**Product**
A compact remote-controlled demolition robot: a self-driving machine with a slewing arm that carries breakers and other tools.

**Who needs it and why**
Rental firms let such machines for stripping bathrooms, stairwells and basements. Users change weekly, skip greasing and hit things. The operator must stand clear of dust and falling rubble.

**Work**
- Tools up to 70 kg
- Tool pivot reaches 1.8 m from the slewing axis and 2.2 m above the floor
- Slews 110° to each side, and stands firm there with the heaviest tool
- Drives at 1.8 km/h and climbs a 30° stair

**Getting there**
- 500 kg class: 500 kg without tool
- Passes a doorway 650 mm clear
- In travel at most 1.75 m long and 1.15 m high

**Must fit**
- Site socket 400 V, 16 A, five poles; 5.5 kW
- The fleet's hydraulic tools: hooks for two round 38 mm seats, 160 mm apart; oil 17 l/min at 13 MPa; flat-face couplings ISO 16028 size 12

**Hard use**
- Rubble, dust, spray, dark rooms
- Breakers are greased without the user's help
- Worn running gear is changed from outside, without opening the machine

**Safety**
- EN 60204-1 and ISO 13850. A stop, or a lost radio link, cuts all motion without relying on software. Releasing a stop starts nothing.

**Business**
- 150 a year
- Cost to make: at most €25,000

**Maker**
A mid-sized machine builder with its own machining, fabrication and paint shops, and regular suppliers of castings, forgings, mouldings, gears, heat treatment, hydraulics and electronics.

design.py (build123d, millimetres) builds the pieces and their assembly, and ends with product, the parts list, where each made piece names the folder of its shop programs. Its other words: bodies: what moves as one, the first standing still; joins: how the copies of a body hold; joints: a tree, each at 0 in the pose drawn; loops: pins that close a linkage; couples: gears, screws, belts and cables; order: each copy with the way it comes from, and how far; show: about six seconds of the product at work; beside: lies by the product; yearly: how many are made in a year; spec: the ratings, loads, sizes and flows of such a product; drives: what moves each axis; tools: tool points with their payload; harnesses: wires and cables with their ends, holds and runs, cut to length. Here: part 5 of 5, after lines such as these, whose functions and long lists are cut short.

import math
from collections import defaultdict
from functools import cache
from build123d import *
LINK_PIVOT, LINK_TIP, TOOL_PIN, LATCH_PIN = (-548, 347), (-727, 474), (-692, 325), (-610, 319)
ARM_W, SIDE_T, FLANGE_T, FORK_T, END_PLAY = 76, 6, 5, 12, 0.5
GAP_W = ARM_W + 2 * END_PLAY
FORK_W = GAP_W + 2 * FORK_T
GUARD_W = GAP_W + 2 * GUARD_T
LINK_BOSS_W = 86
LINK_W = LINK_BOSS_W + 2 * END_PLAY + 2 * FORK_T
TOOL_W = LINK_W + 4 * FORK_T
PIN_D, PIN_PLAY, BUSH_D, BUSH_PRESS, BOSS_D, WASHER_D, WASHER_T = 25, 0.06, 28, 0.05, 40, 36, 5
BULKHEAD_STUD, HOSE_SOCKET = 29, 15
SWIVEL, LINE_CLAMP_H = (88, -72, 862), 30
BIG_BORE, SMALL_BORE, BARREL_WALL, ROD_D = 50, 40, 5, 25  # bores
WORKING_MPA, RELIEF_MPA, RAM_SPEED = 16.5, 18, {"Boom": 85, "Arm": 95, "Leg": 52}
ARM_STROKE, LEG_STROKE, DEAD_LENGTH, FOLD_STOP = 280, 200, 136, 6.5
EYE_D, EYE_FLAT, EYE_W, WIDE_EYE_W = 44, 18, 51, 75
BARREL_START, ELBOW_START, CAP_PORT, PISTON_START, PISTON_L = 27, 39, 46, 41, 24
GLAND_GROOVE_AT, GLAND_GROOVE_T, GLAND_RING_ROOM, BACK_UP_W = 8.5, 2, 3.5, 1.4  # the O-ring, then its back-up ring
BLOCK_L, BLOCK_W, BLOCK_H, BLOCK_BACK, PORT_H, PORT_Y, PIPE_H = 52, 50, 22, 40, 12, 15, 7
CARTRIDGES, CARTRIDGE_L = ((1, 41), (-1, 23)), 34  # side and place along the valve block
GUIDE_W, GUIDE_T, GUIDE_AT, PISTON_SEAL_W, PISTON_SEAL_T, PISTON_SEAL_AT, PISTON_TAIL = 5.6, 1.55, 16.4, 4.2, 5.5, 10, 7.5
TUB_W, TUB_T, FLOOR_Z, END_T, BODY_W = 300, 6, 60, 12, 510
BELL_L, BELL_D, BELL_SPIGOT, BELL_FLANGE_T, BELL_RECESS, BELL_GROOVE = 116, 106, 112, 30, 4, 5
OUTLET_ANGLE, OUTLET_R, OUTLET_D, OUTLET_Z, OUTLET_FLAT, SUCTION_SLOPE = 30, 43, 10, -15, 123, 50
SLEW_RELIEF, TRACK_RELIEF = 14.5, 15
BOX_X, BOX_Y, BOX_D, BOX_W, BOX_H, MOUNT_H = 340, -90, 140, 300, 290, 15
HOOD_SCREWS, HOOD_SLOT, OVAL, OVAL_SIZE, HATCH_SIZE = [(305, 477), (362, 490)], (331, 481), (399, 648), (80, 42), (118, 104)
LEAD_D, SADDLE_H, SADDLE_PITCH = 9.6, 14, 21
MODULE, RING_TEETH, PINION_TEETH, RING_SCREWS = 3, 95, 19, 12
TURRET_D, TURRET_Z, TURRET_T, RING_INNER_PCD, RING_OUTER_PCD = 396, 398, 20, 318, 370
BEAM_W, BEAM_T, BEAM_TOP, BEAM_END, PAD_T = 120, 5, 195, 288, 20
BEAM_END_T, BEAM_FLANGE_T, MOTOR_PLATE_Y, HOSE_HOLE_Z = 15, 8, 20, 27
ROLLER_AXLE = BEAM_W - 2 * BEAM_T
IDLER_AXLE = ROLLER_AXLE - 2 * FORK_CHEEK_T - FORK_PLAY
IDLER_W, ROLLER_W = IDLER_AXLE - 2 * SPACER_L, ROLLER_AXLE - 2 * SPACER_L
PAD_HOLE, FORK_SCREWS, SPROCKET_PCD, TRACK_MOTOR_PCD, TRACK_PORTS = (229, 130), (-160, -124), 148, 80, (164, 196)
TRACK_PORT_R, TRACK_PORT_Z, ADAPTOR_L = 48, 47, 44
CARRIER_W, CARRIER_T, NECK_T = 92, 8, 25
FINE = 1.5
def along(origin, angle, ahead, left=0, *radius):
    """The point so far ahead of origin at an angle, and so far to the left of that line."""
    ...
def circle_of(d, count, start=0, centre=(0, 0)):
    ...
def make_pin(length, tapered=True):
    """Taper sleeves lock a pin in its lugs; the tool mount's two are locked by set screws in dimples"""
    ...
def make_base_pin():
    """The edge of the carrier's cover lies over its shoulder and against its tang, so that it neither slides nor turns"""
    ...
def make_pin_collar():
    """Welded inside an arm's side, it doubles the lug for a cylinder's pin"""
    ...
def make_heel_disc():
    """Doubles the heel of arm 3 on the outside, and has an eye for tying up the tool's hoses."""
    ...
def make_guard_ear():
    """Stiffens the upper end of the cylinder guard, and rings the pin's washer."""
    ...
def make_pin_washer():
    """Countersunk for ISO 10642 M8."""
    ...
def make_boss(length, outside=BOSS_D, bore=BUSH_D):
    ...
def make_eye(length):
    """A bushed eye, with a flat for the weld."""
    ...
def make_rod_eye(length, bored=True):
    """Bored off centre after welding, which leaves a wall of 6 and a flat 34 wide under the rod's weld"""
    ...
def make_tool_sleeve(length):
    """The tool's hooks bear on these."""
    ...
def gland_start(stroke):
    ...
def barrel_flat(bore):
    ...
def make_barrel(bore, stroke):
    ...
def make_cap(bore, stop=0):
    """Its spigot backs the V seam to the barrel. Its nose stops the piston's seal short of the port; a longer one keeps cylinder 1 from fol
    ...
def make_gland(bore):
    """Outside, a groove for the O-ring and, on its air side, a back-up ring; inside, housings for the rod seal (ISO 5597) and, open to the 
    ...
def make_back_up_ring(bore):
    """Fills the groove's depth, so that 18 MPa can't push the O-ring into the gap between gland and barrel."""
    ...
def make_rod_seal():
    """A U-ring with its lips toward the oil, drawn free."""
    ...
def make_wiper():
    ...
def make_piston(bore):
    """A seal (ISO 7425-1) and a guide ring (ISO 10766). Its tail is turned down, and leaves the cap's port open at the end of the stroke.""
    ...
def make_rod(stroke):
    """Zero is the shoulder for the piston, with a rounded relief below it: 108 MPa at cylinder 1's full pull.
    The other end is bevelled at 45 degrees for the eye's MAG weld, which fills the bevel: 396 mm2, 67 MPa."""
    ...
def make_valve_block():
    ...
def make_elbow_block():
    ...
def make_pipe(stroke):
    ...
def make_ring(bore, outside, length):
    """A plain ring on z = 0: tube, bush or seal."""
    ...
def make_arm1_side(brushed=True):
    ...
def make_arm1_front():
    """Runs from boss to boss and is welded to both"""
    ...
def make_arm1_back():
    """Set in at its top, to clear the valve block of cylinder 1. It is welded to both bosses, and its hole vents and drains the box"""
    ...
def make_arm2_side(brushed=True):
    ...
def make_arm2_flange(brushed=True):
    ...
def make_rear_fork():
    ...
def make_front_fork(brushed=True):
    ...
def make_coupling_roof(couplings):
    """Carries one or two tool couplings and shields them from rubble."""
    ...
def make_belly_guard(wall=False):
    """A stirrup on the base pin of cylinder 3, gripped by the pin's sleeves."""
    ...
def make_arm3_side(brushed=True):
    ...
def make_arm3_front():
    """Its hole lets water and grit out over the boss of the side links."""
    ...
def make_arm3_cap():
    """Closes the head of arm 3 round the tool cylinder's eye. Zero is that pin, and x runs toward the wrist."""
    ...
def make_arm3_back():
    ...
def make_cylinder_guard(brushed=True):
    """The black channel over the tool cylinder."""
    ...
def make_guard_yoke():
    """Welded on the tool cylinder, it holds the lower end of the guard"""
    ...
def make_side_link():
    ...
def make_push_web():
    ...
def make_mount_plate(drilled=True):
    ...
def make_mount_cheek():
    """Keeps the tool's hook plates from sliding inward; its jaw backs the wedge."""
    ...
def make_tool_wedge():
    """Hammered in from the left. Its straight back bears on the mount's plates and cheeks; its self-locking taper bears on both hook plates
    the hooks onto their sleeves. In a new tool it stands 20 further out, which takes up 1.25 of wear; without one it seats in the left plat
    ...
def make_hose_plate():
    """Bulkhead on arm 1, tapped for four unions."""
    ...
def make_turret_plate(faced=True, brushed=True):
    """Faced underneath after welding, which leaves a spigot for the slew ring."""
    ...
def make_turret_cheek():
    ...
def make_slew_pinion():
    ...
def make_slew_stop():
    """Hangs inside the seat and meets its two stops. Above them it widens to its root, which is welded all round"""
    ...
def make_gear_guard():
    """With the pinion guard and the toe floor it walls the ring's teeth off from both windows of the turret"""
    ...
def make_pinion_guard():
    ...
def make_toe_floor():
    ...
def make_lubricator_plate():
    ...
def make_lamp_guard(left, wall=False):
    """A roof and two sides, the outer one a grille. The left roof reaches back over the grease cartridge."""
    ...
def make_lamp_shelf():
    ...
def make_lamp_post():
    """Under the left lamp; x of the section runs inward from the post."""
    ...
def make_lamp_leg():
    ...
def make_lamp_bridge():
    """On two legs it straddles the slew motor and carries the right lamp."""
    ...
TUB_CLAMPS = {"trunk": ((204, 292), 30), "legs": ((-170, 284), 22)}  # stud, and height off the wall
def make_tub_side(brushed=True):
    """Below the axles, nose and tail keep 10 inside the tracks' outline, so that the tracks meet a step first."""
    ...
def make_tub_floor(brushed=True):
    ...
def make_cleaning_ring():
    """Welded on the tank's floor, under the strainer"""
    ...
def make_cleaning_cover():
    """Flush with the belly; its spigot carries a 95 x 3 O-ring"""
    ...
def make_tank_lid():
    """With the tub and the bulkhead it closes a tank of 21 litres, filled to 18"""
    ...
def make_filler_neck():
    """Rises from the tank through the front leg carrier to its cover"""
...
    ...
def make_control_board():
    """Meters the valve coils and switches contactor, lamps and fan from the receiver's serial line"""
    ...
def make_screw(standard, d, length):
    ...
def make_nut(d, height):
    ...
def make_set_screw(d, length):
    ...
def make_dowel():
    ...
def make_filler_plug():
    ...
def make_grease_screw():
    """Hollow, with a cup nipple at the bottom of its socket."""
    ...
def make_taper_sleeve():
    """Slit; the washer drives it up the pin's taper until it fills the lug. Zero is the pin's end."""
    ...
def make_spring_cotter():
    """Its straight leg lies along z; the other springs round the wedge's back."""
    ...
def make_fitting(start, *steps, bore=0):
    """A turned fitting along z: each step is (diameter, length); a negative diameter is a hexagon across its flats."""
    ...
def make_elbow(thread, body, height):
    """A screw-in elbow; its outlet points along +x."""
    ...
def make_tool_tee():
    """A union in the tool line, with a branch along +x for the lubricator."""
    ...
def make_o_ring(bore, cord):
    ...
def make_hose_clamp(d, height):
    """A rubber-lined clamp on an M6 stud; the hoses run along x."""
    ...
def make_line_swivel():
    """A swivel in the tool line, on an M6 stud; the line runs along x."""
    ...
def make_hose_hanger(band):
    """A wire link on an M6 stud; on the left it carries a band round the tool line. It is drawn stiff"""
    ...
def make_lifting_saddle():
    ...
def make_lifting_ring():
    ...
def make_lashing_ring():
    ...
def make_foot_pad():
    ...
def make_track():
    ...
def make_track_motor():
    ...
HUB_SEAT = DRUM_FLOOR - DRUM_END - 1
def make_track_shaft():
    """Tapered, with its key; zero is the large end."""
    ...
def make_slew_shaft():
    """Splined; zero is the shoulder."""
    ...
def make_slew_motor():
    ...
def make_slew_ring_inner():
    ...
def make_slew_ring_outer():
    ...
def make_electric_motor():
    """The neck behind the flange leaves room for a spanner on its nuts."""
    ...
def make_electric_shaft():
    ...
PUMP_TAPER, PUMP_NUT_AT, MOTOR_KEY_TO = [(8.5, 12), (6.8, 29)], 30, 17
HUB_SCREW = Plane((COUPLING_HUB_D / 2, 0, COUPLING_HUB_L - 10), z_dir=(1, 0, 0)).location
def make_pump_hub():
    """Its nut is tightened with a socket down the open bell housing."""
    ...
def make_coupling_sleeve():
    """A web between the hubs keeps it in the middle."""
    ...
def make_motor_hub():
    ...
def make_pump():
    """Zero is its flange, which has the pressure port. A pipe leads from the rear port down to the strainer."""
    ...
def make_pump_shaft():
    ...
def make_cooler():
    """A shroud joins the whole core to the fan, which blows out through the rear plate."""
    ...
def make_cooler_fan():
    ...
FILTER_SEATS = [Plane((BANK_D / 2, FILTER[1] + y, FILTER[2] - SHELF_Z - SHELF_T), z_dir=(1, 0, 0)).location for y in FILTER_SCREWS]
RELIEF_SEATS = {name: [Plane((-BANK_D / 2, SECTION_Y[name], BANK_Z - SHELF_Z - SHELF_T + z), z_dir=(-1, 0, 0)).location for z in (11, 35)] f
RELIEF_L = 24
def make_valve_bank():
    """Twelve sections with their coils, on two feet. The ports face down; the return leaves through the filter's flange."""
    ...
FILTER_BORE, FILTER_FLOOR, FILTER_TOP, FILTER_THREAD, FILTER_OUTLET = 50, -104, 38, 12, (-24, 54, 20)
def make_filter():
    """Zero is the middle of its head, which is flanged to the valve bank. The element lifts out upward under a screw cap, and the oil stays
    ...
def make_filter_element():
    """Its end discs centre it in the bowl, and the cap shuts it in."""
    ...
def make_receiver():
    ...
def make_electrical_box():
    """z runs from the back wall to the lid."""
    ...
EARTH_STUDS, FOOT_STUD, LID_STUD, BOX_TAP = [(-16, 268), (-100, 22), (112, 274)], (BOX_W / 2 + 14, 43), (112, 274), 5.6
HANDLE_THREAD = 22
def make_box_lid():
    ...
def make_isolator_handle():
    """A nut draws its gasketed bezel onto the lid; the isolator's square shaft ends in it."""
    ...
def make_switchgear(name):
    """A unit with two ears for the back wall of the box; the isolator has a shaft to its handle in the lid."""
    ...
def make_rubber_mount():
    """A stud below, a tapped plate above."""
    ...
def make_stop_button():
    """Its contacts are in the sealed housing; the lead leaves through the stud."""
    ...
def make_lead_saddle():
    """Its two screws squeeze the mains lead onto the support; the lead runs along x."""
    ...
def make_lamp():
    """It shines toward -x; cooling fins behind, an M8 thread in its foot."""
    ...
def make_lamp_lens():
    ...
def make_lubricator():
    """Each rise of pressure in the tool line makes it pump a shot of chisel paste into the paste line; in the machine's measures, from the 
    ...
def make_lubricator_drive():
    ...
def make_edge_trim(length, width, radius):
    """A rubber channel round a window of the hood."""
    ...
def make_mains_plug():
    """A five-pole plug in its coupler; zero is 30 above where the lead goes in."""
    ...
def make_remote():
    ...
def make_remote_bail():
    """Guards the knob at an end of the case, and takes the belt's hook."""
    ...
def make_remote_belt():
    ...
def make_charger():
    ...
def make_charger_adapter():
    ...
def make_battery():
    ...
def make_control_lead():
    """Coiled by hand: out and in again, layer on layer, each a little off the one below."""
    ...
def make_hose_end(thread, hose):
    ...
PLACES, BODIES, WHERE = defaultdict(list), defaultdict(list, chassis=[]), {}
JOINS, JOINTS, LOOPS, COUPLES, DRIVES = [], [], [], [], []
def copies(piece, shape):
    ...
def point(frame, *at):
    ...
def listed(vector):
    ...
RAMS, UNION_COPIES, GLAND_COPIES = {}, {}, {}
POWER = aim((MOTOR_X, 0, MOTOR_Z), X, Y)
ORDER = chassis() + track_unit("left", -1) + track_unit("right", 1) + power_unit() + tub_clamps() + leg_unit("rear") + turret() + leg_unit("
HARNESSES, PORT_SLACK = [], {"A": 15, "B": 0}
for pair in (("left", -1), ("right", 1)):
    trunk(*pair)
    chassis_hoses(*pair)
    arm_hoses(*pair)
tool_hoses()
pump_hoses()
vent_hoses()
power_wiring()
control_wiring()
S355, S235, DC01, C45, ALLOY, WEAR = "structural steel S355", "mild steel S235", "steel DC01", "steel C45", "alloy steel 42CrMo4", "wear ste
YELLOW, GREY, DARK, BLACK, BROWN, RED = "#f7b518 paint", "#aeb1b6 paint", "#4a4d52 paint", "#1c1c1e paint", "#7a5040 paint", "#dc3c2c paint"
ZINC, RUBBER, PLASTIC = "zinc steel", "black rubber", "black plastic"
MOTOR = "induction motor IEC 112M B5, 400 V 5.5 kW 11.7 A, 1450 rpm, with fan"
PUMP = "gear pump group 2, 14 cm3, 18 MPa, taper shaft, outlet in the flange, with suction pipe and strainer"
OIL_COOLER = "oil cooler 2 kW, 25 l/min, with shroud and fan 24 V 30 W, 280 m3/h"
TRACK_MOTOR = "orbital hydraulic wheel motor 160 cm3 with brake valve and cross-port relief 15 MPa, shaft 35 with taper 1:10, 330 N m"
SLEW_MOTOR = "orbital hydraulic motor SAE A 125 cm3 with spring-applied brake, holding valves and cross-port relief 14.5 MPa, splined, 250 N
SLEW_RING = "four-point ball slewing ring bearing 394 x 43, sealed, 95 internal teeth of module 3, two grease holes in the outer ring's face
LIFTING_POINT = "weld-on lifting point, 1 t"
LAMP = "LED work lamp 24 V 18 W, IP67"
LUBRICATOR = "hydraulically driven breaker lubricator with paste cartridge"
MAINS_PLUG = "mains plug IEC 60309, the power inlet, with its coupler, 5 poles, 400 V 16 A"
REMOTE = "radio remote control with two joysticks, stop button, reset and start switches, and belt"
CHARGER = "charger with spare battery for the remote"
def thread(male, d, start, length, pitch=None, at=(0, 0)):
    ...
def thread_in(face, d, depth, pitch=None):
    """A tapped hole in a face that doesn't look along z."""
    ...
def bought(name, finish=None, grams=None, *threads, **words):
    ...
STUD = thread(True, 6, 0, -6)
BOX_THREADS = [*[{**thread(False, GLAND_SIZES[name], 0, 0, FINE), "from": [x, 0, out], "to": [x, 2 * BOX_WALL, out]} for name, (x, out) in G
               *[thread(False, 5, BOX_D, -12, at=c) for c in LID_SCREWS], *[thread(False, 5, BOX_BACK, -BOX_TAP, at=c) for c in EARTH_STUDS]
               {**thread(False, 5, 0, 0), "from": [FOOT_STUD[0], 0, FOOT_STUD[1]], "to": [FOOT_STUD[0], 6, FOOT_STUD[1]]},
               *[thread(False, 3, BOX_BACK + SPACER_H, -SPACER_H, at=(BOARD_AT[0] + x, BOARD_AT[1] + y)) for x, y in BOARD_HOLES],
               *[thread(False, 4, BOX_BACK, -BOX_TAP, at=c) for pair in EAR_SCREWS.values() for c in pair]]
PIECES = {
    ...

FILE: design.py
    "Track motor": bought(TRACK_MOTOR, "aluminium", 5200, *[thread(False, 10, -15, 18, at=c) for c in circle_of(TRACK_MOTOR_PCD, 4, 45)], *[thread_in(seat, 12, 12, FINE) for seat in TRACK_PORT_SEATS]),
    "Track motor shaft": bought(TRACK_MOTOR, "steel", 600, thread(False, 12, -HUB_SEAT, 24)),
    "Slew motor": bought(SLEW_MOTOR, BLACK, 6800),
    "Slew motor shaft": bought(SLEW_MOTOR, "steel", 550, thread(False, 8, -32, 18)),
    "Slew ring inner": bought(SLEW_RING, "steel", 8500),
    "Slew ring outer": bought(SLEW_RING, "steel", 8900, *[thread(False, 10, 0, -22, at=c) for c in circle_of(RING_OUTER_PCD, RING_SCREWS, 15)]),
    "Electric motor": bought(MOTOR, "#1d5560 paint", 29000),
    "Electric motor shaft": bought(MOTOR, "steel", 8000),
    "Gear pump": bought(PUMP, "aluminium", 3200),
    "Pump shaft": bought(PUMP, "steel", 170, thread(True, 12, PUMP_TAPER[1][1], 11, FINE)),
    "Pump hub": bought("curved-tooth gear coupling hub size 28, keyed 1:5 taper bore for a group 2 pump", "steel", 380),
    "Coupling sleeve": bought("sleeve for a curved-tooth gear coupling size 28, fibre-filled polyamide, 70 N m", "black plastic", 80, material="PA6-GF30"),
    "Motor hub": bought("curved-tooth gear coupling hub size 28, keyed bore 28", "steel", 320, thread_in(HUB_SCREW, 6, 5)),
    "Port ring": bought("ORING 10x2"),
    "Pilot ring": bought("ORING 46x2.5"),
    "Bell ring": bought("ORING 107x3"),
    "Cover ring": bought("ORING 95x3"),
    "Return union": bought("screw-in hose end DN10, M16 x 1.5", ZINC, 70, thread(True, 16, 0, -10, FINE)),
    "Left trunk clamp": bought("rubber-lined hose clamp 33 with M6 stud", BLACK, 50, STUD),
    "Right trunk clamp": bought("rubber-lined hose clamp 38 with M6 stud", BLACK, 50, STUD),
    "Hose clamp": bought("rubber-lined hose clamp 18 with M6 stud", BLACK, 28, STUD),
    "Pressure elbow": bought("screw-in elbow M16 x 1.5, 25 MPa", ZINC, 90, thread(True, 16, 0, -10, FINE)),
    "Oil cooler": bought(OIL_COOLER, BLACK, 2600),
    "Cooler fan": bought(OIL_COOLER, PLASTIC, 400),
    "Valve bank": bought("proportional valve bank, 12 pilot-operated open-centre sections, relief 18 MPa, coils 24 V 0.3 A, wired to one cable", "steel", 21000,
                         *[thread_in(seat, 8, 16) for seat in FILTER_SEATS], *[thread_in(seat, 14, 12, FINE) for seats in RELIEF_SEATS.values() for seat in seats]),
    "Return filter": bought("return filter housing, 40 l/min, serviced from above, with bypass and O-ring flange", "white paint", 1100, thread(False, FILTER_BORE, FILTER_TOP, -FILTER_THREAD - 2, FINE)),
    "Filter element": bought("filter element 10 micron, 40 l/min", "white plastic", 120),
    "Filter cap": bought("screw cap M50 x 1.5 with O-ring, for the return filter", "aluminium", 110, thread(True, FILTER_BORE, 0, -FILTER_THREAD, FINE)),
    "Slew relief valve": bought(f"port relief and anti-cavitation cartridge M14 x 1.5 with its NBR seals, set to {SLEW_RELIEF} MPa", ZINC, 40, thread(True, 14, 0, -10, FINE)),
    "Track relief valve": bought(f"port relief and anti-cavitation cartridge M14 x 1.5 with its NBR seals, set to {TRACK_RELIEF} MPa", ZINC, 40, thread(True, 14, 0, -10, FINE)),
    "Drain plug": bought("magnetic drain plug M20 x 1.5 with seal", ZINC, 45, thread(True, 20, 0, -6, FINE)),
    "Sight glass": bought("oil sight glass M20 x 1.5 with seal", "brass", 30, thread(True, 20, 0, -6, FINE)),

    "Filler breather": bought("tank breather M22 x 1.5, 10 micron", PLASTIC, 70, thread(True, 22, 0, -10, FINE)),
    "Vent elbow": bought("adjustable screw-in elbow M12 x 1.5 with seal and hose end DN5", ZINC, 45, thread(True, 12, 0, -10, FINE)),
    "Vent hose end": bought("screw-in hose tail DN5, M12 x 1.5", ZINC, 25, thread(True, 12, 0, -10, FINE)),
    "Filler plug": bought("screw plug DIN 908 M26 x 1.5 with seal", ZINC, 55, thread(True, 26, 0, -12, FINE)),
    "Oil thermostat": bought("oil temperature switch 80 C, 24 V, M14 x 1.5", "brass", 70, thread(True, 14, 0, -8, FINE)),
    "Tool union": bought("bulkhead union M20 x 1.5 with hose ends DN10", ZINC, 150, thread(True, 20, 0, -10, FINE)),
    "Tool tee": bought("bulkhead tee M20 x 1.5 with two hose ends DN10 and a swivelling branch DN3", ZINC, 180, thread(True, 20, 0, -10, FINE)),
    "Union": bought("bulkhead union M14 x 1.5 with hose ends DN5", ZINC, 60, thread(True, 14, 0, -10, FINE)),
    "Tool coupling": bought("flat-face quick coupling ISO 16028 size 12, bulkhead M20 x 1.5", ZINC, 280, thread(True, 20, 0, -BULKHEAD_STUD, FINE)),
    "Paste coupling": bought("flat-face quick coupling ISO 16028 size 6, bulkhead M14 x 1.5", ZINC, 110, thread(True, 14, 0, -BULKHEAD_STUD, FINE)),
    "Tool bulkhead nut": bought("bulkhead lock nut M20 x 1.5", ZINC, 20, thread(False, 20, 0, 7, FINE)),
    "Paste bulkhead nut": bought("bulkhead lock nut M14 x 1.5", ZINC, 8, thread(False, 14, 0, 6, FINE)),
    "Tool hose end": bought("crimped hose end DN10 with sealing cone and O-ring, nut M20 x 1.5", ZINC, 110, thread(False, 20, 0, HOSE_SOCKET, FINE)),
    "Paste hose end": bought("crimped hose end DN5 with sealing cone and O-ring, nut M14 x 1.5", ZINC, 50, thread(False, 14, 0, HOSE_SOCKET, FINE)),
    "Line clamp": bought("rubber-lined hose clamp 15 with M6 stud", BLACK, 30, STUD),
    "Line swivel": bought("in-line hose swivel DN10 on a bracket with an M6 stud", ZINC, 330, STUD),
    "Hose hanger": bought("hose hanger: band 15 on a wire link with an M6 stud", ZINC, 45, STUD),
    "Hanger link": bought("wire link with an M6 stud", ZINC, 20, STUD),
    "Lifting saddle": bought(LIFTING_POINT, BROWN, 120, material=S355),
    "Lifting ring": bought(LIFTING_POINT, RED, 250, material=S355),
    "Lashing ring": bought("weld-on lashing eye, 500 daN", BROWN, 40, material=S355),
    "Foot pad": bought("rubber buffer 85 x 26 with steel insert, for an M10 screw", RUBBER, 200, material="rubber NR"),
    "Work lamp": bought(LAMP, BLACK, 420, thread(False, 8, 0, 16), material="aluminium A380"),
    "Lamp lens": bought(LAMP, "white plastic", 20),
    "Lubricator": bought(LUBRICATOR, "aluminium", 1900),
    "Lubricator drive": bought(LUBRICATOR, BLACK, 1300),
    "Grease cartridge": bought(LUBRICATOR, "#8f9ad0 plastic", 300),
    "Oval trim": bought("clip-on rubber edge trim, 210 long", RUBBER, 15, material="rubber EPDM"),
    "Hatch trim": bought("clip-on rubber edge trim, 400 long", RUBBER, 28, material="rubber EPDM"),
    "Electrical box": bought("steel enclosure 300 x 290 x 140, IP65, with mounting plate", "light grey paint", 4650, *BOX_THREADS),
    "Box lid": bought("gasketed lid for the 300 x 290 enclosure, with earth boss", "light grey paint", 1300, thread(False, 5, 0, -BOX_TAP, at=LID_STUD)),
    "Rubber mount": bought("rubber-metal vibration mount 25 x 15, M6 stud and M6 thread, 55 Shore A", RUBBER, 25, thread(True, 6, 0, -10), thread(False, 6, MOUNT_H, -7)),
    "Isolator": bought("isolator and phase reversing switch 400 V 25 A", DARK, 260),
    "Isolator handle": bought("door-coupling rotary handle with gasket, IP65", DARK, 60, thread(True, HANDLE_THREAD, 0, -10, FINE)),
    "Handle nut": bought("panel nut M22 x 1.5", PLASTIC, 4, thread(False, HANDLE_THREAD, 0, 6, FINE)),
    "Stop button": bought("housed emergency stop button, two normally closed contacts, 24 V, IP67, M22 x 1.5, with lead", RED, 90, thread(True, 22, 0, -END_T, FINE)),
    "Safety relay": bought("two-channel safety relay with monitored manual reset and feedback loop, 24 V 2 W, two contacts 6 A", "yellow plastic", 210),
    "Contactor": bought("contactor 400 V 5.5 kW under its motor circuit breaker with 12 A overload release, mirror contact and holding contact, coil 24 V 5 W", DARK, 850),
    "Power supply": bought("fused power supply, 400 V to 24 V 7.5 A", "aluminium", 950),
    "Earth stud": bought("earth stud M5 with toothed washer and nut", "brass", 10, thread(True, 5, 0, -5)),
    "Radio receiver": bought("radio receiver 24 V 0.2 A with serial output, two stop relays, a reset relay, a start relay and a socket for the control lead", DARK, 450),
    "Cable gland": bought("cable gland M20 x 1.5, IP68", PLASTIC, 12, thread(True, 20, 0, -6, FINE)),
    "Medium gland": bought("cable gland M16 x 1.5, IP68", PLASTIC, 7, thread(True, 16, 0, -6, FINE)),
    "Small gland": bought("cable gland M12 x 1.5, IP68", PLASTIC, 4, thread(True, 12, 0, -6, FINE)),
    "Port hose end": bought("screw-in hose end DN5, M12 x 1.5", ZINC, 25, thread(True, 12, 0, -7, FINE)),
    "Port adaptor": bought("long screw-in hose end DN5, M12 x 1.5", ZINC, 50, thread(True, 12, 0, -9, FINE)),
    "Mains inlet": bought("cable gland M20 x 1.5 with strain-relief clamp, IP68", DARK, 60, thread(True, 20, 0, -6, FINE)),
    "Lead saddle": bought("two-screw cable saddle for a 10 mm lead", PLASTIC, 8),
    "Mains plug": bought(MAINS_PLUG, "#d8283c plastic", 330),
    "Plug gland": bought(MAINS_PLUG, "light grey plastic", 20),
    "Remote case": bought(REMOTE, "#9fa8b5 plastic", 1700),
    "Remote bail": bought(REMOTE, ZINC, 8),
    "Joystick": bought(REMOTE, PLASTIC, 120),
    "Remote stop": bought(REMOTE, "red plastic", 30),
    "Remote switch": bought(REMOTE, PLASTIC, 8),
    "Remote belt": bought(REMOTE, "dark grey plastic", 200),
    "Charger": bought(CHARGER, PLASTIC, 220),
    "Charger adapter": bought("plug-in adapter for the charger", PLASTIC, 80),
    "Battery": bought(CHARGER, "grey plastic", 200),
    "Control lead": bought("control lead for the remote, coiled", "#d9b722 plastic", 650),
    "Cap screw M3x8": bought("ISO4762 M3x8"),
    "Cap screw M4x8": bought("ISO4762 M4x8"),
    "Cap screw M4x20": bought("ISO4762 M4x20", ZINC),
    "Cap screw M5x12": bought("ISO4762 M5x12"),
    "Cap screw M6x10": bought("ISO4762 M6x10"),
    "Cap screw M6x12": bought("ISO4762 M6x12"),
    "Cap screw M8x16": bought("ISO4762 M8x16"),
    "Cap screw M8x20": bought("ISO4762 M8x20", ZINC),
    "Cap screw M8x30": bought("ISO4762 M8x30"),
    "Cap screw M8x50": bought("ISO4762 M8x50", ZINC),
    "Cap screw M8x90": bought("ISO4762 M8x90"),
    "Cap screw M10x25": bought("ISO4762 M10x25"),
    "Cap screw M10x45": bought("ISO4762 M10x45"),
    "Cap screw M10x65": bought("ISO4762 M10x65", ZINC),
    "Cap screw M10x100": bought("ISO4762 M10x100"),
    "Cap screw M12x20": bought("ISO4762 M12x20"),
    "Cap screw M12x30": bought("ISO4762 M12x30"),
    "Cap screw M12x45": bought("ISO4762 M12x45"),
    "Sunk screw M4x8": bought("ISO10642 M4x8", ZINC),
    "Sunk screw M5x12": bought("ISO10642 M5x12", ZINC),
    "Sunk screw M6x12": bought("ISO10642 M6x12", ZINC),
    "Sunk screw M8x20": bought("ISO10642 M8x20", ZINC),
    "Sunk screw M8x40": bought("ISO10642 M8x40"),
    "Sunk screw M10x25": bought("ISO10642 M10x25", ZINC),
    "Sunk screw M10x35": bought("ISO10642 M10x35", ZINC),
    "Sunk screw M12x30": bought("ISO10642 M12x30", ZINC),
    "Button screw M6x10": bought("ISO7380 M6x10", ZINC),
    "Button screw M6x12": bought("ISO7380 M6x12", ZINC),
    "Button screw M8x16": bought("ISO7380 M8x16", ZINC),
    "Button screw M8x20": bought("ISO7380 M8x20", ZINC),
    "Button screw M10x20": bought("ISO7380 M10x20", ZINC),
    "Button screw M10x25": bought("ISO7380 M10x25", "blackened steel"),
    "Hex screw M8x16": bought("ISO4017 M8x16"),
    "Hex screw M16x60": bought("ISO4017 M16x60"),
    "Set screw M6x10": bought("ISO4026 M6x10"),
    "Set screw M6x6": bought("ISO4026 M6x6"),
    "Stud M12x65": bought("ROD M12x65"),
    "Dowel": bought("ISO2338 16x45"),
    "Lock nut M8": bought("ISO7040 M8"),
    "Nut M12": bought("ISO4032 M12"),
    "Shaft nut M12": bought("ISO4035 M12x1.5"),
    "Thin nut M16": bought("ISO4035 M16"),
    "Washer M8": bought("ISO7089 M8"),
    "Large washer M10": bought("large washer DIN 9021 M10", "blackened steel", 12),
}

if __name__ == "__main__":
    assembly = Compound(children=[
        *copies("Tub side", make_tub_side()),  # Tub side
        *copies("Bulkhead", make_bulkhead()),  # Bulkhead
        *copies("Front plate", make_front_plate()),  # Front plate
        *copies("Rear plate", make_rear_plate()),  # Rear plate
        *copies("Inlet bracket", make_inlet_bracket()),  # Inlet bracket
        *copies("Slew seat", make_slew_seat()),  # Slew seat
        *copies("Seat rib", make_seat_rib()),  # Seat rib
        *copies("Beam end", make_beam_end()),  # Beam end
        *copies("Jack plate", make_jack_plate()),  # Jack plate
        *copies("Motor plate", make_motor_plate()),  # Motor plate
        *copies("Motor sleeve", make_motor_sleeve()),  # Motor sleeve
        *copies("Fork cheek", make_fork_cheek()),  # Fork cheek
        *copies("Fork back", make_fork_back()),  # Fork back
        *copies("Fork rail", make_fork_rail()),  # Fork rail
        *copies("Carrier tie", make_carrier_tie()),  # Carrier tie
        *copies("Carrier neck", make_carrier_neck()),  # Carrier neck
        *copies("Turret plate", make_turret_plate()),  # Turret plate
        *copies("Turret cheek", make_turret_cheek()),  # Turret cheek
        *copies("Slew stop", make_slew_stop()),  # Slew stop
        *copies("Gear guard", make_gear_guard()),  # Gear guard
        *copies("Pinion guard", make_pinion_guard()),  # Pinion guard
        *copies("Toe floor", make_toe_floor()),  # Toe floor
        *copies("Lubricator plate", make_lubricator_plate()),  # Lubricator plate
        *copies("Lamp post", make_lamp_post()),  # Lamp post
        *copies("Mount plate", make_mount_plate()),  # Mount plate
        *copies("Mount cheek", make_mount_cheek()),  # Mount cheek
        *copies("Tool wedge", make_tool_wedge()),  # Tool wedge
        *copies("Tub floor", make_tub_floor()),  # Tub floor
        *copies("Tank lid", make_tank_lid()),  # Tank lid
        *copies("Cleaning ring", make_cleaning_ring()),  # Cleaning ring
        *copies("Cleaning cover", make_cleaning_cover()),  # Cleaning cover
        *copies("Filler neck", make_filler_neck()),  # Filler neck
        *copies("Vent block", make_vent_block()),  # Vent block
        *copies("Screw cup", make_screw_cup()),  # Screw cup
        *copies("Deck post", make_deck_post()),  # Deck post
        *copies("Bar socket", make_bar_socket()),  # Bar socket
        *copies("Shelf", make_shelf()),  # Shelf
        *copies("Shelf bearer", make_shelf_bearer()),  # Shelf bearer
        *copies("Shelf bracket", make_shelf_bracket()),  # Shelf bracket
        *copies("Wear pad", make_wear_pad()),  # Wear pad
        *copies("Beam cover", make_beam_cover()),  # Beam cover
        *copies("Left side plate", make_side_plate(True)),  # Left side plate
        *copies("Left track beam", make_track_beam(True)),  # Left track beam
        *copies("Left hood side", make_hood_side(True)),  # Left hood side
        *copies("Left hood wing", make_hood_wing(True)),  # Left hood wing
        *copies("Left lamp wall", make_lamp_guard(True, wall=True)),  # Left lamp wall
        *copies("Left lamp guard", make_lamp_guard(True)),  # Left lamp guard
        *copies("Left coupling roof", make_coupling_roof(1)),  # Left coupling roof
        *copies("Right side plate", make_side_plate(False)),  # Right side plate
        *copies("Right track beam", make_track_beam(False)),  # Right track beam
        *copies("Right hood side", make_hood_side(False)),  # Right hood side
        *copies("Right hood wing", make_hood_wing(False)),  # Right hood wing
        *copies("Right lamp wall", make_lamp_guard(False, wall=True)),  # Right lamp wall
        *copies("Right lamp guard", make_lamp_guard(False)),  # Right lamp guard
        *copies("Right coupling roof", make_coupling_roof(2)),  # Right coupling roof
        *copies("Beam wall", make_track_beam(True, wall=True)),  # Beam wall
        *copies("Leg wall", make_leg(wall=True)),  # Leg wall
        *copies("Belly wall", make_belly_guard(wall=True)),  # Belly wall
        *copies("Front pad", make_front_pad()),  # Front pad
        *copies("Rear pad", make_rear_pad(PAD_T - BEAM_FLANGE_T, 12)),  # Rear pad
        *copies("Beam flange", make_rear_pad(BEAM_FLANGE_T, 13)),  # Beam flange
        *copies("Carrier inner plate", make_carrier_plate(False)),  # Carrier inner plate
        *copies("Carrier outer plate", make_carrier_plate(True)),  # Carrier outer plate
        *copies("Rear grille", make_carrier_cover(True)),  # Rear grille
        *copies("Front cover", make_carrier_cover(False)),  # Front cover
        *copies("Leg boss", make_boss(CARRIER_W)),  # Leg boss
        *copies("Arm 1 side", make_arm1_side()),  # Arm 1 side
        *copies("Arm 1 front", make_arm1_front()),  # Arm 1 front
        *copies("Arm 1 back", make_arm1_back()),  # Arm 1 back
        *copies("Arm 2 side", make_arm2_side()),  # Arm 2 side
        *copies("Arm 2 flange", make_arm2_flange()),  # Arm 2 flange
        *copies("Rear fork", make_rear_fork()),  # Rear fork
        *copies("Front fork", make_front_fork()),  # Front fork
        *copies("Arm 3 side", make_arm3_side()),  # Arm 3 side
        *copies("Arm 3 front", make_arm3_front()),  # Arm 3 front
        *copies("Arm 3 cap", make_arm3_cap()),  # Arm 3 cap
        *copies("Arm 3 back", make_arm3_back()),  # Arm 3 back
        *copies("Side link", make_side_link()),  # Side link
        *copies("Hose plate", make_hose_plate()),  # Hose plate
        *copies("Leg", make_leg()),  # Leg
        *copies("Leg top", make_leg_top()),  # Leg top
        *copies("Leg collar", make_leg_collar()),  # Leg collar
        *copies("Pin collar", make_pin_collar()),  # Pin collar
        *copies("Heel disc", make_heel_disc()),  # Heel disc
        *copies("Leg guard", make_leg_guard()),  # Leg guard
        *copies("Lamp shelf", make_lamp_shelf()),  # Lamp shelf
        *copies("Lamp leg", make_lamp_leg()),  # Lamp leg
        *copies("Lamp bridge", make_lamp_bridge()),  # Lamp bridge
        *copies("Deck top", make_deck_top()),  # Deck top
        *copies("Deck skirt", make_deck_skirt()),  # Deck skirt
        *copies("Hood skin", make_hood_skin()),  # Hood skin
        *copies("Foot cup", make_foot_cup()),  # Foot cup
        *copies("Boss 76", make_boss(ARM_W)),  # Boss 76
        *copies("Boss 86", make_boss(LINK_BOSS_W)),  # Boss 86
        *copies("Push link web", make_push_web()),  # Push link web
        *copies("Push link eye", make_eye(LINK_BOSS_W)),  # Push link eye
        *copies("Cylinder guard", make_cylinder_guard()),  # Cylinder guard
        *copies("Guard ear", make_guard_ear()),  # Guard ear
        *copies("Belly guard", make_belly_guard()),  # Belly guard
        *copies("Roll bar", make_roll_bar()),  # Roll bar
        *copies("Support bush", make_support_bush()),  # Support bush
        *copies("Guard yoke", make_guard_yoke()),  # Guard yoke
        *copies("Guard saddle", make_guard_saddle()),  # Guard saddle
        *copies("Support plate", make_support_plate()),  # Support plate
        *copies("Support skirt", make_support_skirt()),  # Support skirt
        *copies("Cable support", make_cable_support()),  # Cable support
        *copies("Idler", make_idler()),  # Idler
        *copies("Idler hub", make_idler_hub()),  # Idler hub
        *copies("Roller", make_roller()),  # Roller
        *copies("Sprocket drum", make_sprocket_drum()),  # Sprocket drum
        *copies("Sprocket", make_sprocket()),  # Sprocket
        *copies("Idler axle", make_axle(IDLER_AXLE, IDLER_W)),  # Idler axle
        *copies("Roller axle", make_axle(ROLLER_AXLE, ROLLER_W)),  # Roller axle
        *copies("Wheel spacer", make_wheel_spacer()),  # Wheel spacer
        *copies("Bell housing", make_bell_housing()),  # Bell housing
        *copies("Slew pinion", make_slew_pinion()),  # Slew pinion
        *copies("Control board", make_control_board()),  # Control board
        *copies("Pin 77", make_pin(GAP_W)),  # Pin 77
        *copies("Pin 85", make_pin(GUARD_W)),  # Pin 85
        *copies("Pin 101", make_pin(FORK_W)),  # Pin 101
        *copies("Pin 111", make_pin(LINK_W)),  # Pin 111
        *copies("Pin 159", make_pin(TOOL_W, tapered=False)),  # Pin 159
        *copies("Base pin", make_base_pin()),  # Base pin
        *copies("Pin washer", make_pin_washer()),  # Pin washer
        *copies("Hub washer", make_hub_washer()),  # Hub washer
        *copies("Long sleeve", make_tool_sleeve(2 * FORK_T)),  # Long sleeve
        *copies("Short sleeve", make_tool_sleeve(FORK_T)),  # Short sleeve
        *copies("Boom barrel", make_barrel(BIG_BORE, ARM_STROKE)),  # Boom barrel
        *copies("Arm barrel", make_barrel(SMALL_BORE, ARM_STROKE)),  # Arm barrel
        *copies("Leg barrel", make_barrel(SMALL_BORE, LEG_STROKE)),  # Leg barrel
        *copies("Arm rod", make_rod(ARM_STROKE)),  # Arm rod
        *copies("Arm pipe", make_pipe(ARM_STROKE)),  # Arm pipe
        *copies("Leg rod", make_rod(LEG_STROKE)),  # Leg rod
        *copies("Leg pipe", make_pipe(LEG_STROKE)),  # Leg pipe
        *copies("Cap 50", make_cap(BIG_BORE)),  # Cap 50
        *copies("Gland 50", make_gland(BIG_BORE)),  # Gland 50
        *copies("Piston 50", make_piston(BIG_BORE)),  # Piston 50
        *copies("Cap 40", make_cap(SMALL_BORE)),  # Cap 40
        *copies("Gland 40", make_gland(SMALL_BORE)),  # Gland 40
        *copies("Piston 40", make_piston(SMALL_BORE)),  # Piston 40
        *copies("Stop cap", make_cap(BIG_BORE, FOLD_STOP)),  # Stop cap
        *copies("Eye", make_eye(EYE_W)),  # Eye
        *copies("Wide eye", make_eye(WIDE_EYE_W)),  # Wide eye
        *copies("Rod eye", make_rod_eye(EYE_W)),  # Rod eye
        *copies("Wide rod eye", make_rod_eye(WIDE_EYE_W)),  # Wide rod eye
        *copies("Valve block", make_valve_block()),  # Valve block
        *copies("Elbow block", make_elbow_block()),  # Elbow block
        *copies("Gland ring 50", make_o_ring(BIG_BORE - 2 * GLAND_GROOVE_T, 2.5)),  # Gland ring 50
        *copies("Back-up ring 50", make_back_up_ring(BIG_BORE)),  # Back-up ring 50
        *copies("Piston seal 50", make_ring(BIG_BORE - 2 * PISTON_SEAL_T, BIG_BORE + 1.4, PISTON_SEAL_W)),  # Piston seal 50
        *copies("Guide ring 50", make_ring(BIG_BORE - 2 * GUIDE_T, BIG_BORE - 0.08, GUIDE_W)),  # Guide ring 50
        *copies("Gland ring 40", make_o_ring(SMALL_BORE - 2 * GLAND_GROOVE_T, 2.5)),  # Gland ring 40
        *copies("Back-up ring 40", make_back_up_ring(SMALL_BORE)),  # Back-up ring 40
        *copies("Piston seal 40", make_ring(SMALL_BORE - 2 * PISTON_SEAL_T, SMALL_BORE + 1.4, PISTON_SEAL_W)),  # Piston seal 40
        *copies("Guide ring 40", make_ring(SMALL_BORE - 2 * GUIDE_T, SMALL_BORE - 0.08, GUIDE_W)),  # Guide ring 40
        *copies("Rod seal", make_rod_seal()),  # Rod seal
        *copies("Wiper", make_wiper()),  # Wiper
        *copies("Bush", make_ring(PIN_D, BUSH_D + BUSH_PRESS, 25)),  # Bush
        *copies("Eye bush", make_ring(PIN_D, BUSH_D + BUSH_PRESS, 50)),  # Eye bush
        *copies("Taper sleeve", make_taper_sleeve()),  # Taper sleeve
        *copies("Grease screw", make_grease_screw()),  # Grease screw
        *copies("Grease nipple", make_fitting(-5.5, (6, 5.5), (-7, 3), (4.5, 3), (6.5, 4))),  # Grease nipple
        *copies("Spring cotter", make_spring_cotter()),  # Spring cotter
        *copies("Holding valve", make_fitting(-CARTRIDGE_L, (8.95, 4.5), (7, 9.5), (10.95, 6), (8, 8), (14, 6), (-17, 5))),  # Holding valve
        *copies("Bearing inner ring", make_ring(20, 28.6, 14)),  # Bearing inner ring
        *copies("Bearing outer ring", make_ring(29.2, 47, 14)),  # Bearing outer ring
        *copies("Rubber track", make_track()),  # Rubber track
        *copies("Track motor", make_track_motor()),  # Track motor
        *copies("Track motor shaft", make_track_shaft()),  # Track motor shaft
        *copies("Slew motor", make_slew_motor()),  # Slew motor
        *copies("Slew motor shaft", make_slew_shaft()),  # Slew motor shaft
        *copies("Slew ring inner", make_slew_ring_inner()),  # Slew ring inner
        *copies("Slew ring outer", make_slew_ring_outer()),  # Slew ring outer
        *copies("Electric motor", make_electric_motor()),  # Electric motor
        *copies("Electric motor shaft", make_electric_shaft()),  # Electric motor shaft
        *copies("Gear pump", make_pump()),  # Gear pump
        *copies("Pump shaft", make_pump_shaft()),  # Pump shaft
        *copies("Pump hub", make_pump_hub()),  # Pump hub
        *copies("Coupling sleeve", make_coupling_sleeve()),  # Coupling sleeve
        *copies("Motor hub", make_motor_hub()),  # Motor hub
        *copies("Port ring", make_o_ring(10, 2)),  # Port ring
        *copies("Pilot ring", make_o_ring(46, 2.5)),  # Pilot ring
        *copies("Bell ring", make_o_ring(107, 3)),  # Bell ring
        *copies("Cover ring", make_o_ring(95, 3)),  # Cover ring
        *copies("Return union", make_fitting(-10, (16, 10), (-22, 14), (19, 24))),  # Return union
        *copies("Left trunk clamp", make_hose_clamp(33, TUB_CLAMPS["trunk"][1])),  # Left trunk clamp
        *copies("Right trunk clamp", make_hose_clamp(38, TUB_CLAMPS["trunk"][1])),  # Right trunk clamp
        *copies("Hose clamp", make_hose_clamp(18, TUB_CLAMPS["legs"][1])),  # Hose clamp
        *copies("Pressure elbow", make_elbow(16, 20, 12)),  # Pressure elbow
        *copies("Oil cooler", make_cooler()),  # Oil cooler
        *copies("Cooler fan", make_cooler_fan()),  # Cooler fan
        *copies("Valve bank", make_valve_bank()),  # Valve bank
        *copies("Return filter", make_filter()),  # Return filter
        *copies("Filter element", make_filter_element()),  # Filter element
        *copies("Filter cap", make_fitting(-FILTER_THREAD, (FILTER_BORE, FILTER_THREAD), (62, 6), (-24, 10))),  # Filter cap
        *copies("Slew relief valve", make_fitting(-RELIEF_L, (12, RELIEF_L - 10), (14, 10), (-17, 5))),  # Slew relief valve
        *copies("Track relief valve", make_fitting(-RELIEF_L, (12, RELIEF_L - 10), (14, 10), (-17, 5))),  # Track relief valve
        *copies("Drain plug", make_fitting(-6, (20, 6), (-27, 7))),  # Drain plug
        *copies("Sight glass", make_fitting(-6, (20, 6), (-27, 6), (18, 2))),  # Sight glass
        *copies("Filler breather", make_fitting(-10, (22, 10), (-30, 8), (46, 32))),  # Filler breather
        *copies("Vent elbow", make_elbow(12, 17, 10)),  # Vent elbow
        *copies("Vent hose end", make_fitting(-10, (12, 10), (-17, 6), (11, 10))),  # Vent hose end
        *copies("Filler plug", make_filler_plug()),  # Filler plug
        *copies("Oil thermostat", make_fitting(-70, (8, 62), (14, 8), (-19, 14))),  # Oil thermostat
        *copies("Tool union", make_fitting(-34, (18, 24), (20, 10), (-24, 14), (-21, 12), (20, 26))),  # Tool union
        *copies("Tool tee", make_tool_tee()),  # Tool tee
        *copies("Union", make_fitting(-30, (12, 20), (14, 10), (-17, 12), (-15, 10), (13, 22))),  # Union
        *copies("Tool coupling", make_fitting(-BULKHEAD_STUD, (20, BULKHEAD_STUD), (-27, 16), (26, 22), (30, 12), (28, 16), (30, 18), bore=10)),  # Tool coupling
        *copies("Paste coupling", make_fitting(-BULKHEAD_STUD, (14, BULKHEAD_STUD), (-19, 12), (18, 16), (21, 24), bore=6)),  # Paste coupling
        *copies("Tool bulkhead nut", make_fitting(0, (-27, 7), bore=20)),  # Tool bulkhead nut
        *copies("Paste bulkhead nut", make_fitting(0, (-19, 6), bore=14)),  # Paste bulkhead nut
        *copies("Tool hose end", make_hose_end(20, 15)),  # Tool hose end
        *copies("Paste hose end", make_hose_end(14, 9)),  # Paste hose end
        *copies("Line clamp", make_hose_clamp(15, LINE_CLAMP_H)),  # Line clamp
        *copies("Line swivel", make_line_swivel()),  # Line swivel
        *copies("Hose hanger", make_hose_hanger(True)),  # Hose hanger
        *copies("Hanger link", make_hose_hanger(False)),  # Hanger link
        *copies("Lifting saddle", make_lifting_saddle()),  # Lifting saddle
        *copies("Lifting ring", make_lifting_ring()),  # Lifting ring
        *copies("Lashing ring", make_lashing_ring()),  # Lashing ring
        *copies("Foot pad", make_foot_pad()),  # Foot pad
        *copies("Work lamp", make_lamp()),  # Work lamp
        *copies("Lamp lens", make_lamp_lens()),  # Lamp lens
        *copies("Lubricator", make_lubricator()),  # Lubricator
        *copies("Lubricator drive", make_lubricator_drive()),  # Lubricator drive
        *copies("Grease cartridge", make_fitting(0, (42, 120), (38, 40))),  # Grease cartridge
        *copies("Oval trim", make_edge_trim(*OVAL_SIZE, 20.9)),  # Oval trim
        *copies("Hatch trim", make_edge_trim(*HATCH_SIZE, 26)),  # Hatch trim
        *copies("Electrical box", make_electrical_box()),  # Electrical box
        *copies("Box lid", make_box_lid()),  # Box lid
        *copies("Rubber mount", make_rubber_mount()),  # Rubber mount
        *copies("Isolator", make_switchgear("Isolator")),  # Isolator
        *copies("Isolator handle", make_isolator_handle()),  # Isolator handle
        *copies("Handle nut", make_fitting(0, (-28, 6), bore=HANDLE_THREAD)),  # Handle nut
        *copies("Stop button", make_stop_button()),  # Stop button
        *copies("Safety relay", make_switchgear("Safety relay")),  # Safety relay
        *copies("Contactor", make_switchgear("Contactor")),  # Contactor
        *copies("Power supply", make_switchgear("Power supply")),  # Power supply
        *copies("Earth stud", make_fitting(-5, (5, 5), (12, 1), (-10, 9), (5, 8))),  # Earth stud
        *copies("Radio receiver", make_receiver()),  # Radio receiver
        *copies("Cable gland", make_fitting(-6, (20, 6), (-22, 5), (21, 14), bore=11.5)),  # Cable gland

        *copies("Medium gland", make_fitting(-6, (16, 6), (-19, 5), (17, 12), bore=8)),  # Medium gland
        *copies("Small gland", make_fitting(-6, (12, 6), (-15, 5), (14, 12), bore=6)),  # Small gland
        *copies("Port hose end", make_fitting(-7, (12, 7), (-14, 7), (12.5, 19))),  # Port hose end
        *copies("Port adaptor", make_fitting(-9, (12, 9), (17, 16), (-17, 9), (12.5, ADAPTOR_L - 25))),  # Port adaptor
        *copies("Mains inlet", make_fitting(-6, (20, 6), (-26, 6), (24, 8), (-26, 12), bore=LEAD_D + 0.6)),  # Mains inlet
        *copies("Lead saddle", make_lead_saddle()),  # Lead saddle
        *copies("Mains plug", make_mains_plug()),  # Mains plug
        *copies("Plug gland", make_fitting(0, (-42, 18), (32, 12), bore=LEAD_D + 1)),  # Plug gland
        *copies("Remote case", make_remote()),  # Remote case
        *copies("Remote bail", make_remote_bail()),  # Remote bail
        *copies("Joystick", make_fitting(0, (44, 8), (32, 8), (20, 12), (26, 46), (30, 8))),  # Joystick
        *copies("Remote stop", make_fitting(0, (22, 14), (32, 12))),  # Remote stop
        *copies("Remote switch", make_fitting(0, (-12, 5), (6, 16))),  # Remote switch
        *copies("Remote belt", make_remote_belt()),  # Remote belt
        *copies("Charger", make_charger()),  # Charger
        *copies("Charger adapter", make_charger_adapter()),  # Charger adapter
        *copies("Battery", make_battery()),  # Battery
        *copies("Control lead", make_control_lead()),  # Control lead
        *copies("Cap screw M3x8", make_screw("ISO4762", 3, 8)),  # Cap screw M3x8
        *copies("Cap screw M4x8", make_screw("ISO4762", 4, 8)),  # Cap screw M4x8
        *copies("Cap screw M4x20", make_screw("ISO4762", 4, 20)),  # Cap screw M4x20
        *copies("Cap screw M5x12", make_screw("ISO4762", 5, 12)),  # Cap screw M5x12
        *copies("Cap screw M6x10", make_screw("ISO4762", 6, 10)),  # Cap screw M6x10
        *copies("Cap screw M6x12", make_screw("ISO4762", 6, 12)),  # Cap screw M6x12
        *copies("Cap screw M8x16", make_screw("ISO4762", 8, 16)),  # Cap screw M8x16
        *copies("Cap screw M8x20", make_screw("ISO4762", 8, 20)),  # Cap screw M8x20
        *copies("Cap screw M8x30", make_screw("ISO4762", 8, 30)),  # Cap screw M8x30
        *copies("Cap screw M8x50", make_screw("ISO4762", 8, 50)),  # Cap screw M8x50
        *copies("Cap screw M8x90", make_screw("ISO4762", 8, 90)),  # Cap screw M8x90
        *copies("Cap screw M10x25", make_screw("ISO4762", 10, 25)),  # Cap screw M10x25
        *copies("Cap screw M10x45", make_screw("ISO4762", 10, 45)),  # Cap screw M10x45
        *copies("Cap screw M10x65", make_screw("ISO4762", 10, 65)),  # Cap screw M10x65
        *copies("Cap screw M10x100", make_screw("ISO4762", 10, 100)),  # Cap screw M10x100
        *copies("Cap screw M12x20", make_screw("ISO4762", 12, 20)),  # Cap screw M12x20
        *copies("Cap screw M12x30", make_screw("ISO4762", 12, 30)),  # Cap screw M12x30
        *copies("Cap screw M12x45", make_screw("ISO4762", 12, 45)),  # Cap screw M12x45
        *copies("Sunk screw M4x8", make_screw("ISO10642", 4, 8)),  # Sunk screw M4x8
        *copies("Sunk screw M5x12", make_screw("ISO10642", 5, 12)),  # Sunk screw M5x12
        *copies("Sunk screw M6x12", make_screw("ISO10642", 6, 12)),  # Sunk screw M6x12
        *copies("Sunk screw M8x20", make_screw("ISO10642", 8, 20)),  # Sunk screw M8x20
        *copies("Sunk screw M8x40", make_screw("ISO10642", 8, 40)),  # Sunk screw M8x40
        *copies("Sunk screw M10x25", make_screw("ISO10642", 10, 25)),  # Sunk screw M10x25
        *copies("Sunk screw M10x35", make_screw("ISO10642", 10, 35)),  # Sunk screw M10x35
        *copies("Sunk screw M12x30", make_screw("ISO10642", 12, 30)),  # Sunk screw M12x30
        *copies("Button screw M6x10", make_screw("ISO7380", 6, 10)),  # Button screw M6x10
        *copies("Button screw M6x12", make_screw("ISO7380", 6, 12)),  # Button screw M6x12
        *copies("Button screw M8x16", make_screw("ISO7380", 8, 16)),  # Button screw M8x16
        *copies("Button screw M8x20", make_screw("ISO7380", 8, 20)),  # Button screw M8x20
        *copies("Button screw M10x20", make_screw("ISO7380", 10, 20)),  # Button screw M10x20
        *copies("Button screw M10x25", make_screw("ISO7380", 10, 25)),  # Button screw M10x25
        *copies("Hex screw M8x16", make_screw("ISO4017", 8, 16)),  # Hex screw M8x16
        *copies("Hex screw M16x60", make_screw("ISO4017", 16, 60)),  # Hex screw M16x60
        *copies("Set screw M6x10", make_set_screw(6, 10)),  # Set screw M6x10
        *copies("Set screw M6x6", make_set_screw(6, 6)),  # Set screw M6x6
        *copies("Stud M12x65", make_fitting(-65, (12, 65))),  # Stud M12x65
        *copies("Dowel", make_dowel()),  # Dowel
        *copies("Lock nut M8", make_fitting(0, (-13, 6.8), (12, 2.4), bore=8)),  # Lock nut M8
        *copies("Nut M12", make_nut(12, 10.8)),  # Nut M12
        *copies("Shaft nut M12", make_nut(12, 6)),  # Shaft nut M12
        *copies("Thin nut M16", make_nut(16, 8)),  # Thin nut M16
        *copies("Washer M8", make_ring(8.4, 16, 1.6)),  # Washer M8
        *copies("Large washer M10", make_ring(10.5, PAD_WASHER_D, PAD_WASHER_T)),  # Large washer M10
    ])

LEGS_DOWN = {f"{end} {hand} leg cylinder": stroke for end, stroke in (("front", 185), ("rear", 189)) for hand in ("left", "right")}


def flow(frame, start, finish, bore):
    return {"of": "oil", "bar": 10 * RELIEF_MPA, "in": listed(point(frame, *start)), "out": listed(point(frame, *finish)), "bore": bore}


# The oil ways in made pieces: through the bell housing, and from each holding cartridge to its side of the piston
ROD_SIDE, CAP_SIDE = ((barrel_flat(BIG_BORE) + PIPE_H, 0, gland_start(ARM_STROKE) - BLOCK_BACK + z) for z in (BLOCK_BACK + 3, 20))
FLOWS = [flow(POWER, (*OUTLET, 4 - BELL_L), (*along((0, 0), OUTLET_ANGLE, OUTLET_FLAT - 14), OUTLET_Z), 7),
         flow(RAMS["cylinder 2"]["frame"], CAP_SIDE, (20, 0, PISTON_START - 3), 4),
         flow(RAMS["cylinder 2"]["frame"], ROD_SIDE, (20, 0, ROD_SIDE[2]), 4)]

product = {
    "name": "Remote-controlled demolition robot, 500 kg class",
    "yearly": 150,
    "pieces": {name: piece if "bought" in piece else {"folder": name.lower().replace(" ", "_"), **piece} for name, piece in PIECES.items()},
    "bodies": BODIES,
    "joins": JOINS,
    "joints": JOINTS,
    "loops": LOOPS,
    "couples": COUPLES,
    "drives": DRIVES,
    "tools": [{"on": "Mount plate-1", "at": [TOOL_PIN[0], 0, TOOL_PIN[1]], "payload_kg": 70}],
    "harnesses": HARNESSES,
    "order": ORDER,
    "beside": [name for name in WHERE if name.startswith(("Remote", "Joystick", "Charger", "Battery", "Control lead"))],
    "spec": {"grams": 500000, "volts": 400, "watts": 5500, "flows": FLOWS,
             "loads": [{"on": f"Pin {TOOL_W:g}-2", "newtons": 700, "way": [0, 0, -1]}, *[{"in": ram["barrel"], "bar": 10 * RELIEF_MPA} for ram in RAMS.values()]]},
    "show": [
        {"move": {"left track": 180, "right track": 180}, "seconds": 0.8},
        {"move": LEGS_DOWN, "seconds": 1.2},
        {"move": {"cylinder 2": 260, "cylinder 3": 260}, "seconds": 1.4},
        {"move": {"slew": 50, "cylinder 1": 215, "cylinder 3": 155, "cylinder 4": 140}, "seconds": 1.4},
        {"move": {"slew": -50, "cylinder 2": 185, "cylinder 3": 90, "cylinder 4": 230}, "seconds": 1.6},
        {"move": {"slew": 0, "cylinder 1": 55, "cylinder 2": 115, "cylinder 3": 60, "cylinder 4": 35}, "seconds": 1.2},
    ],
}
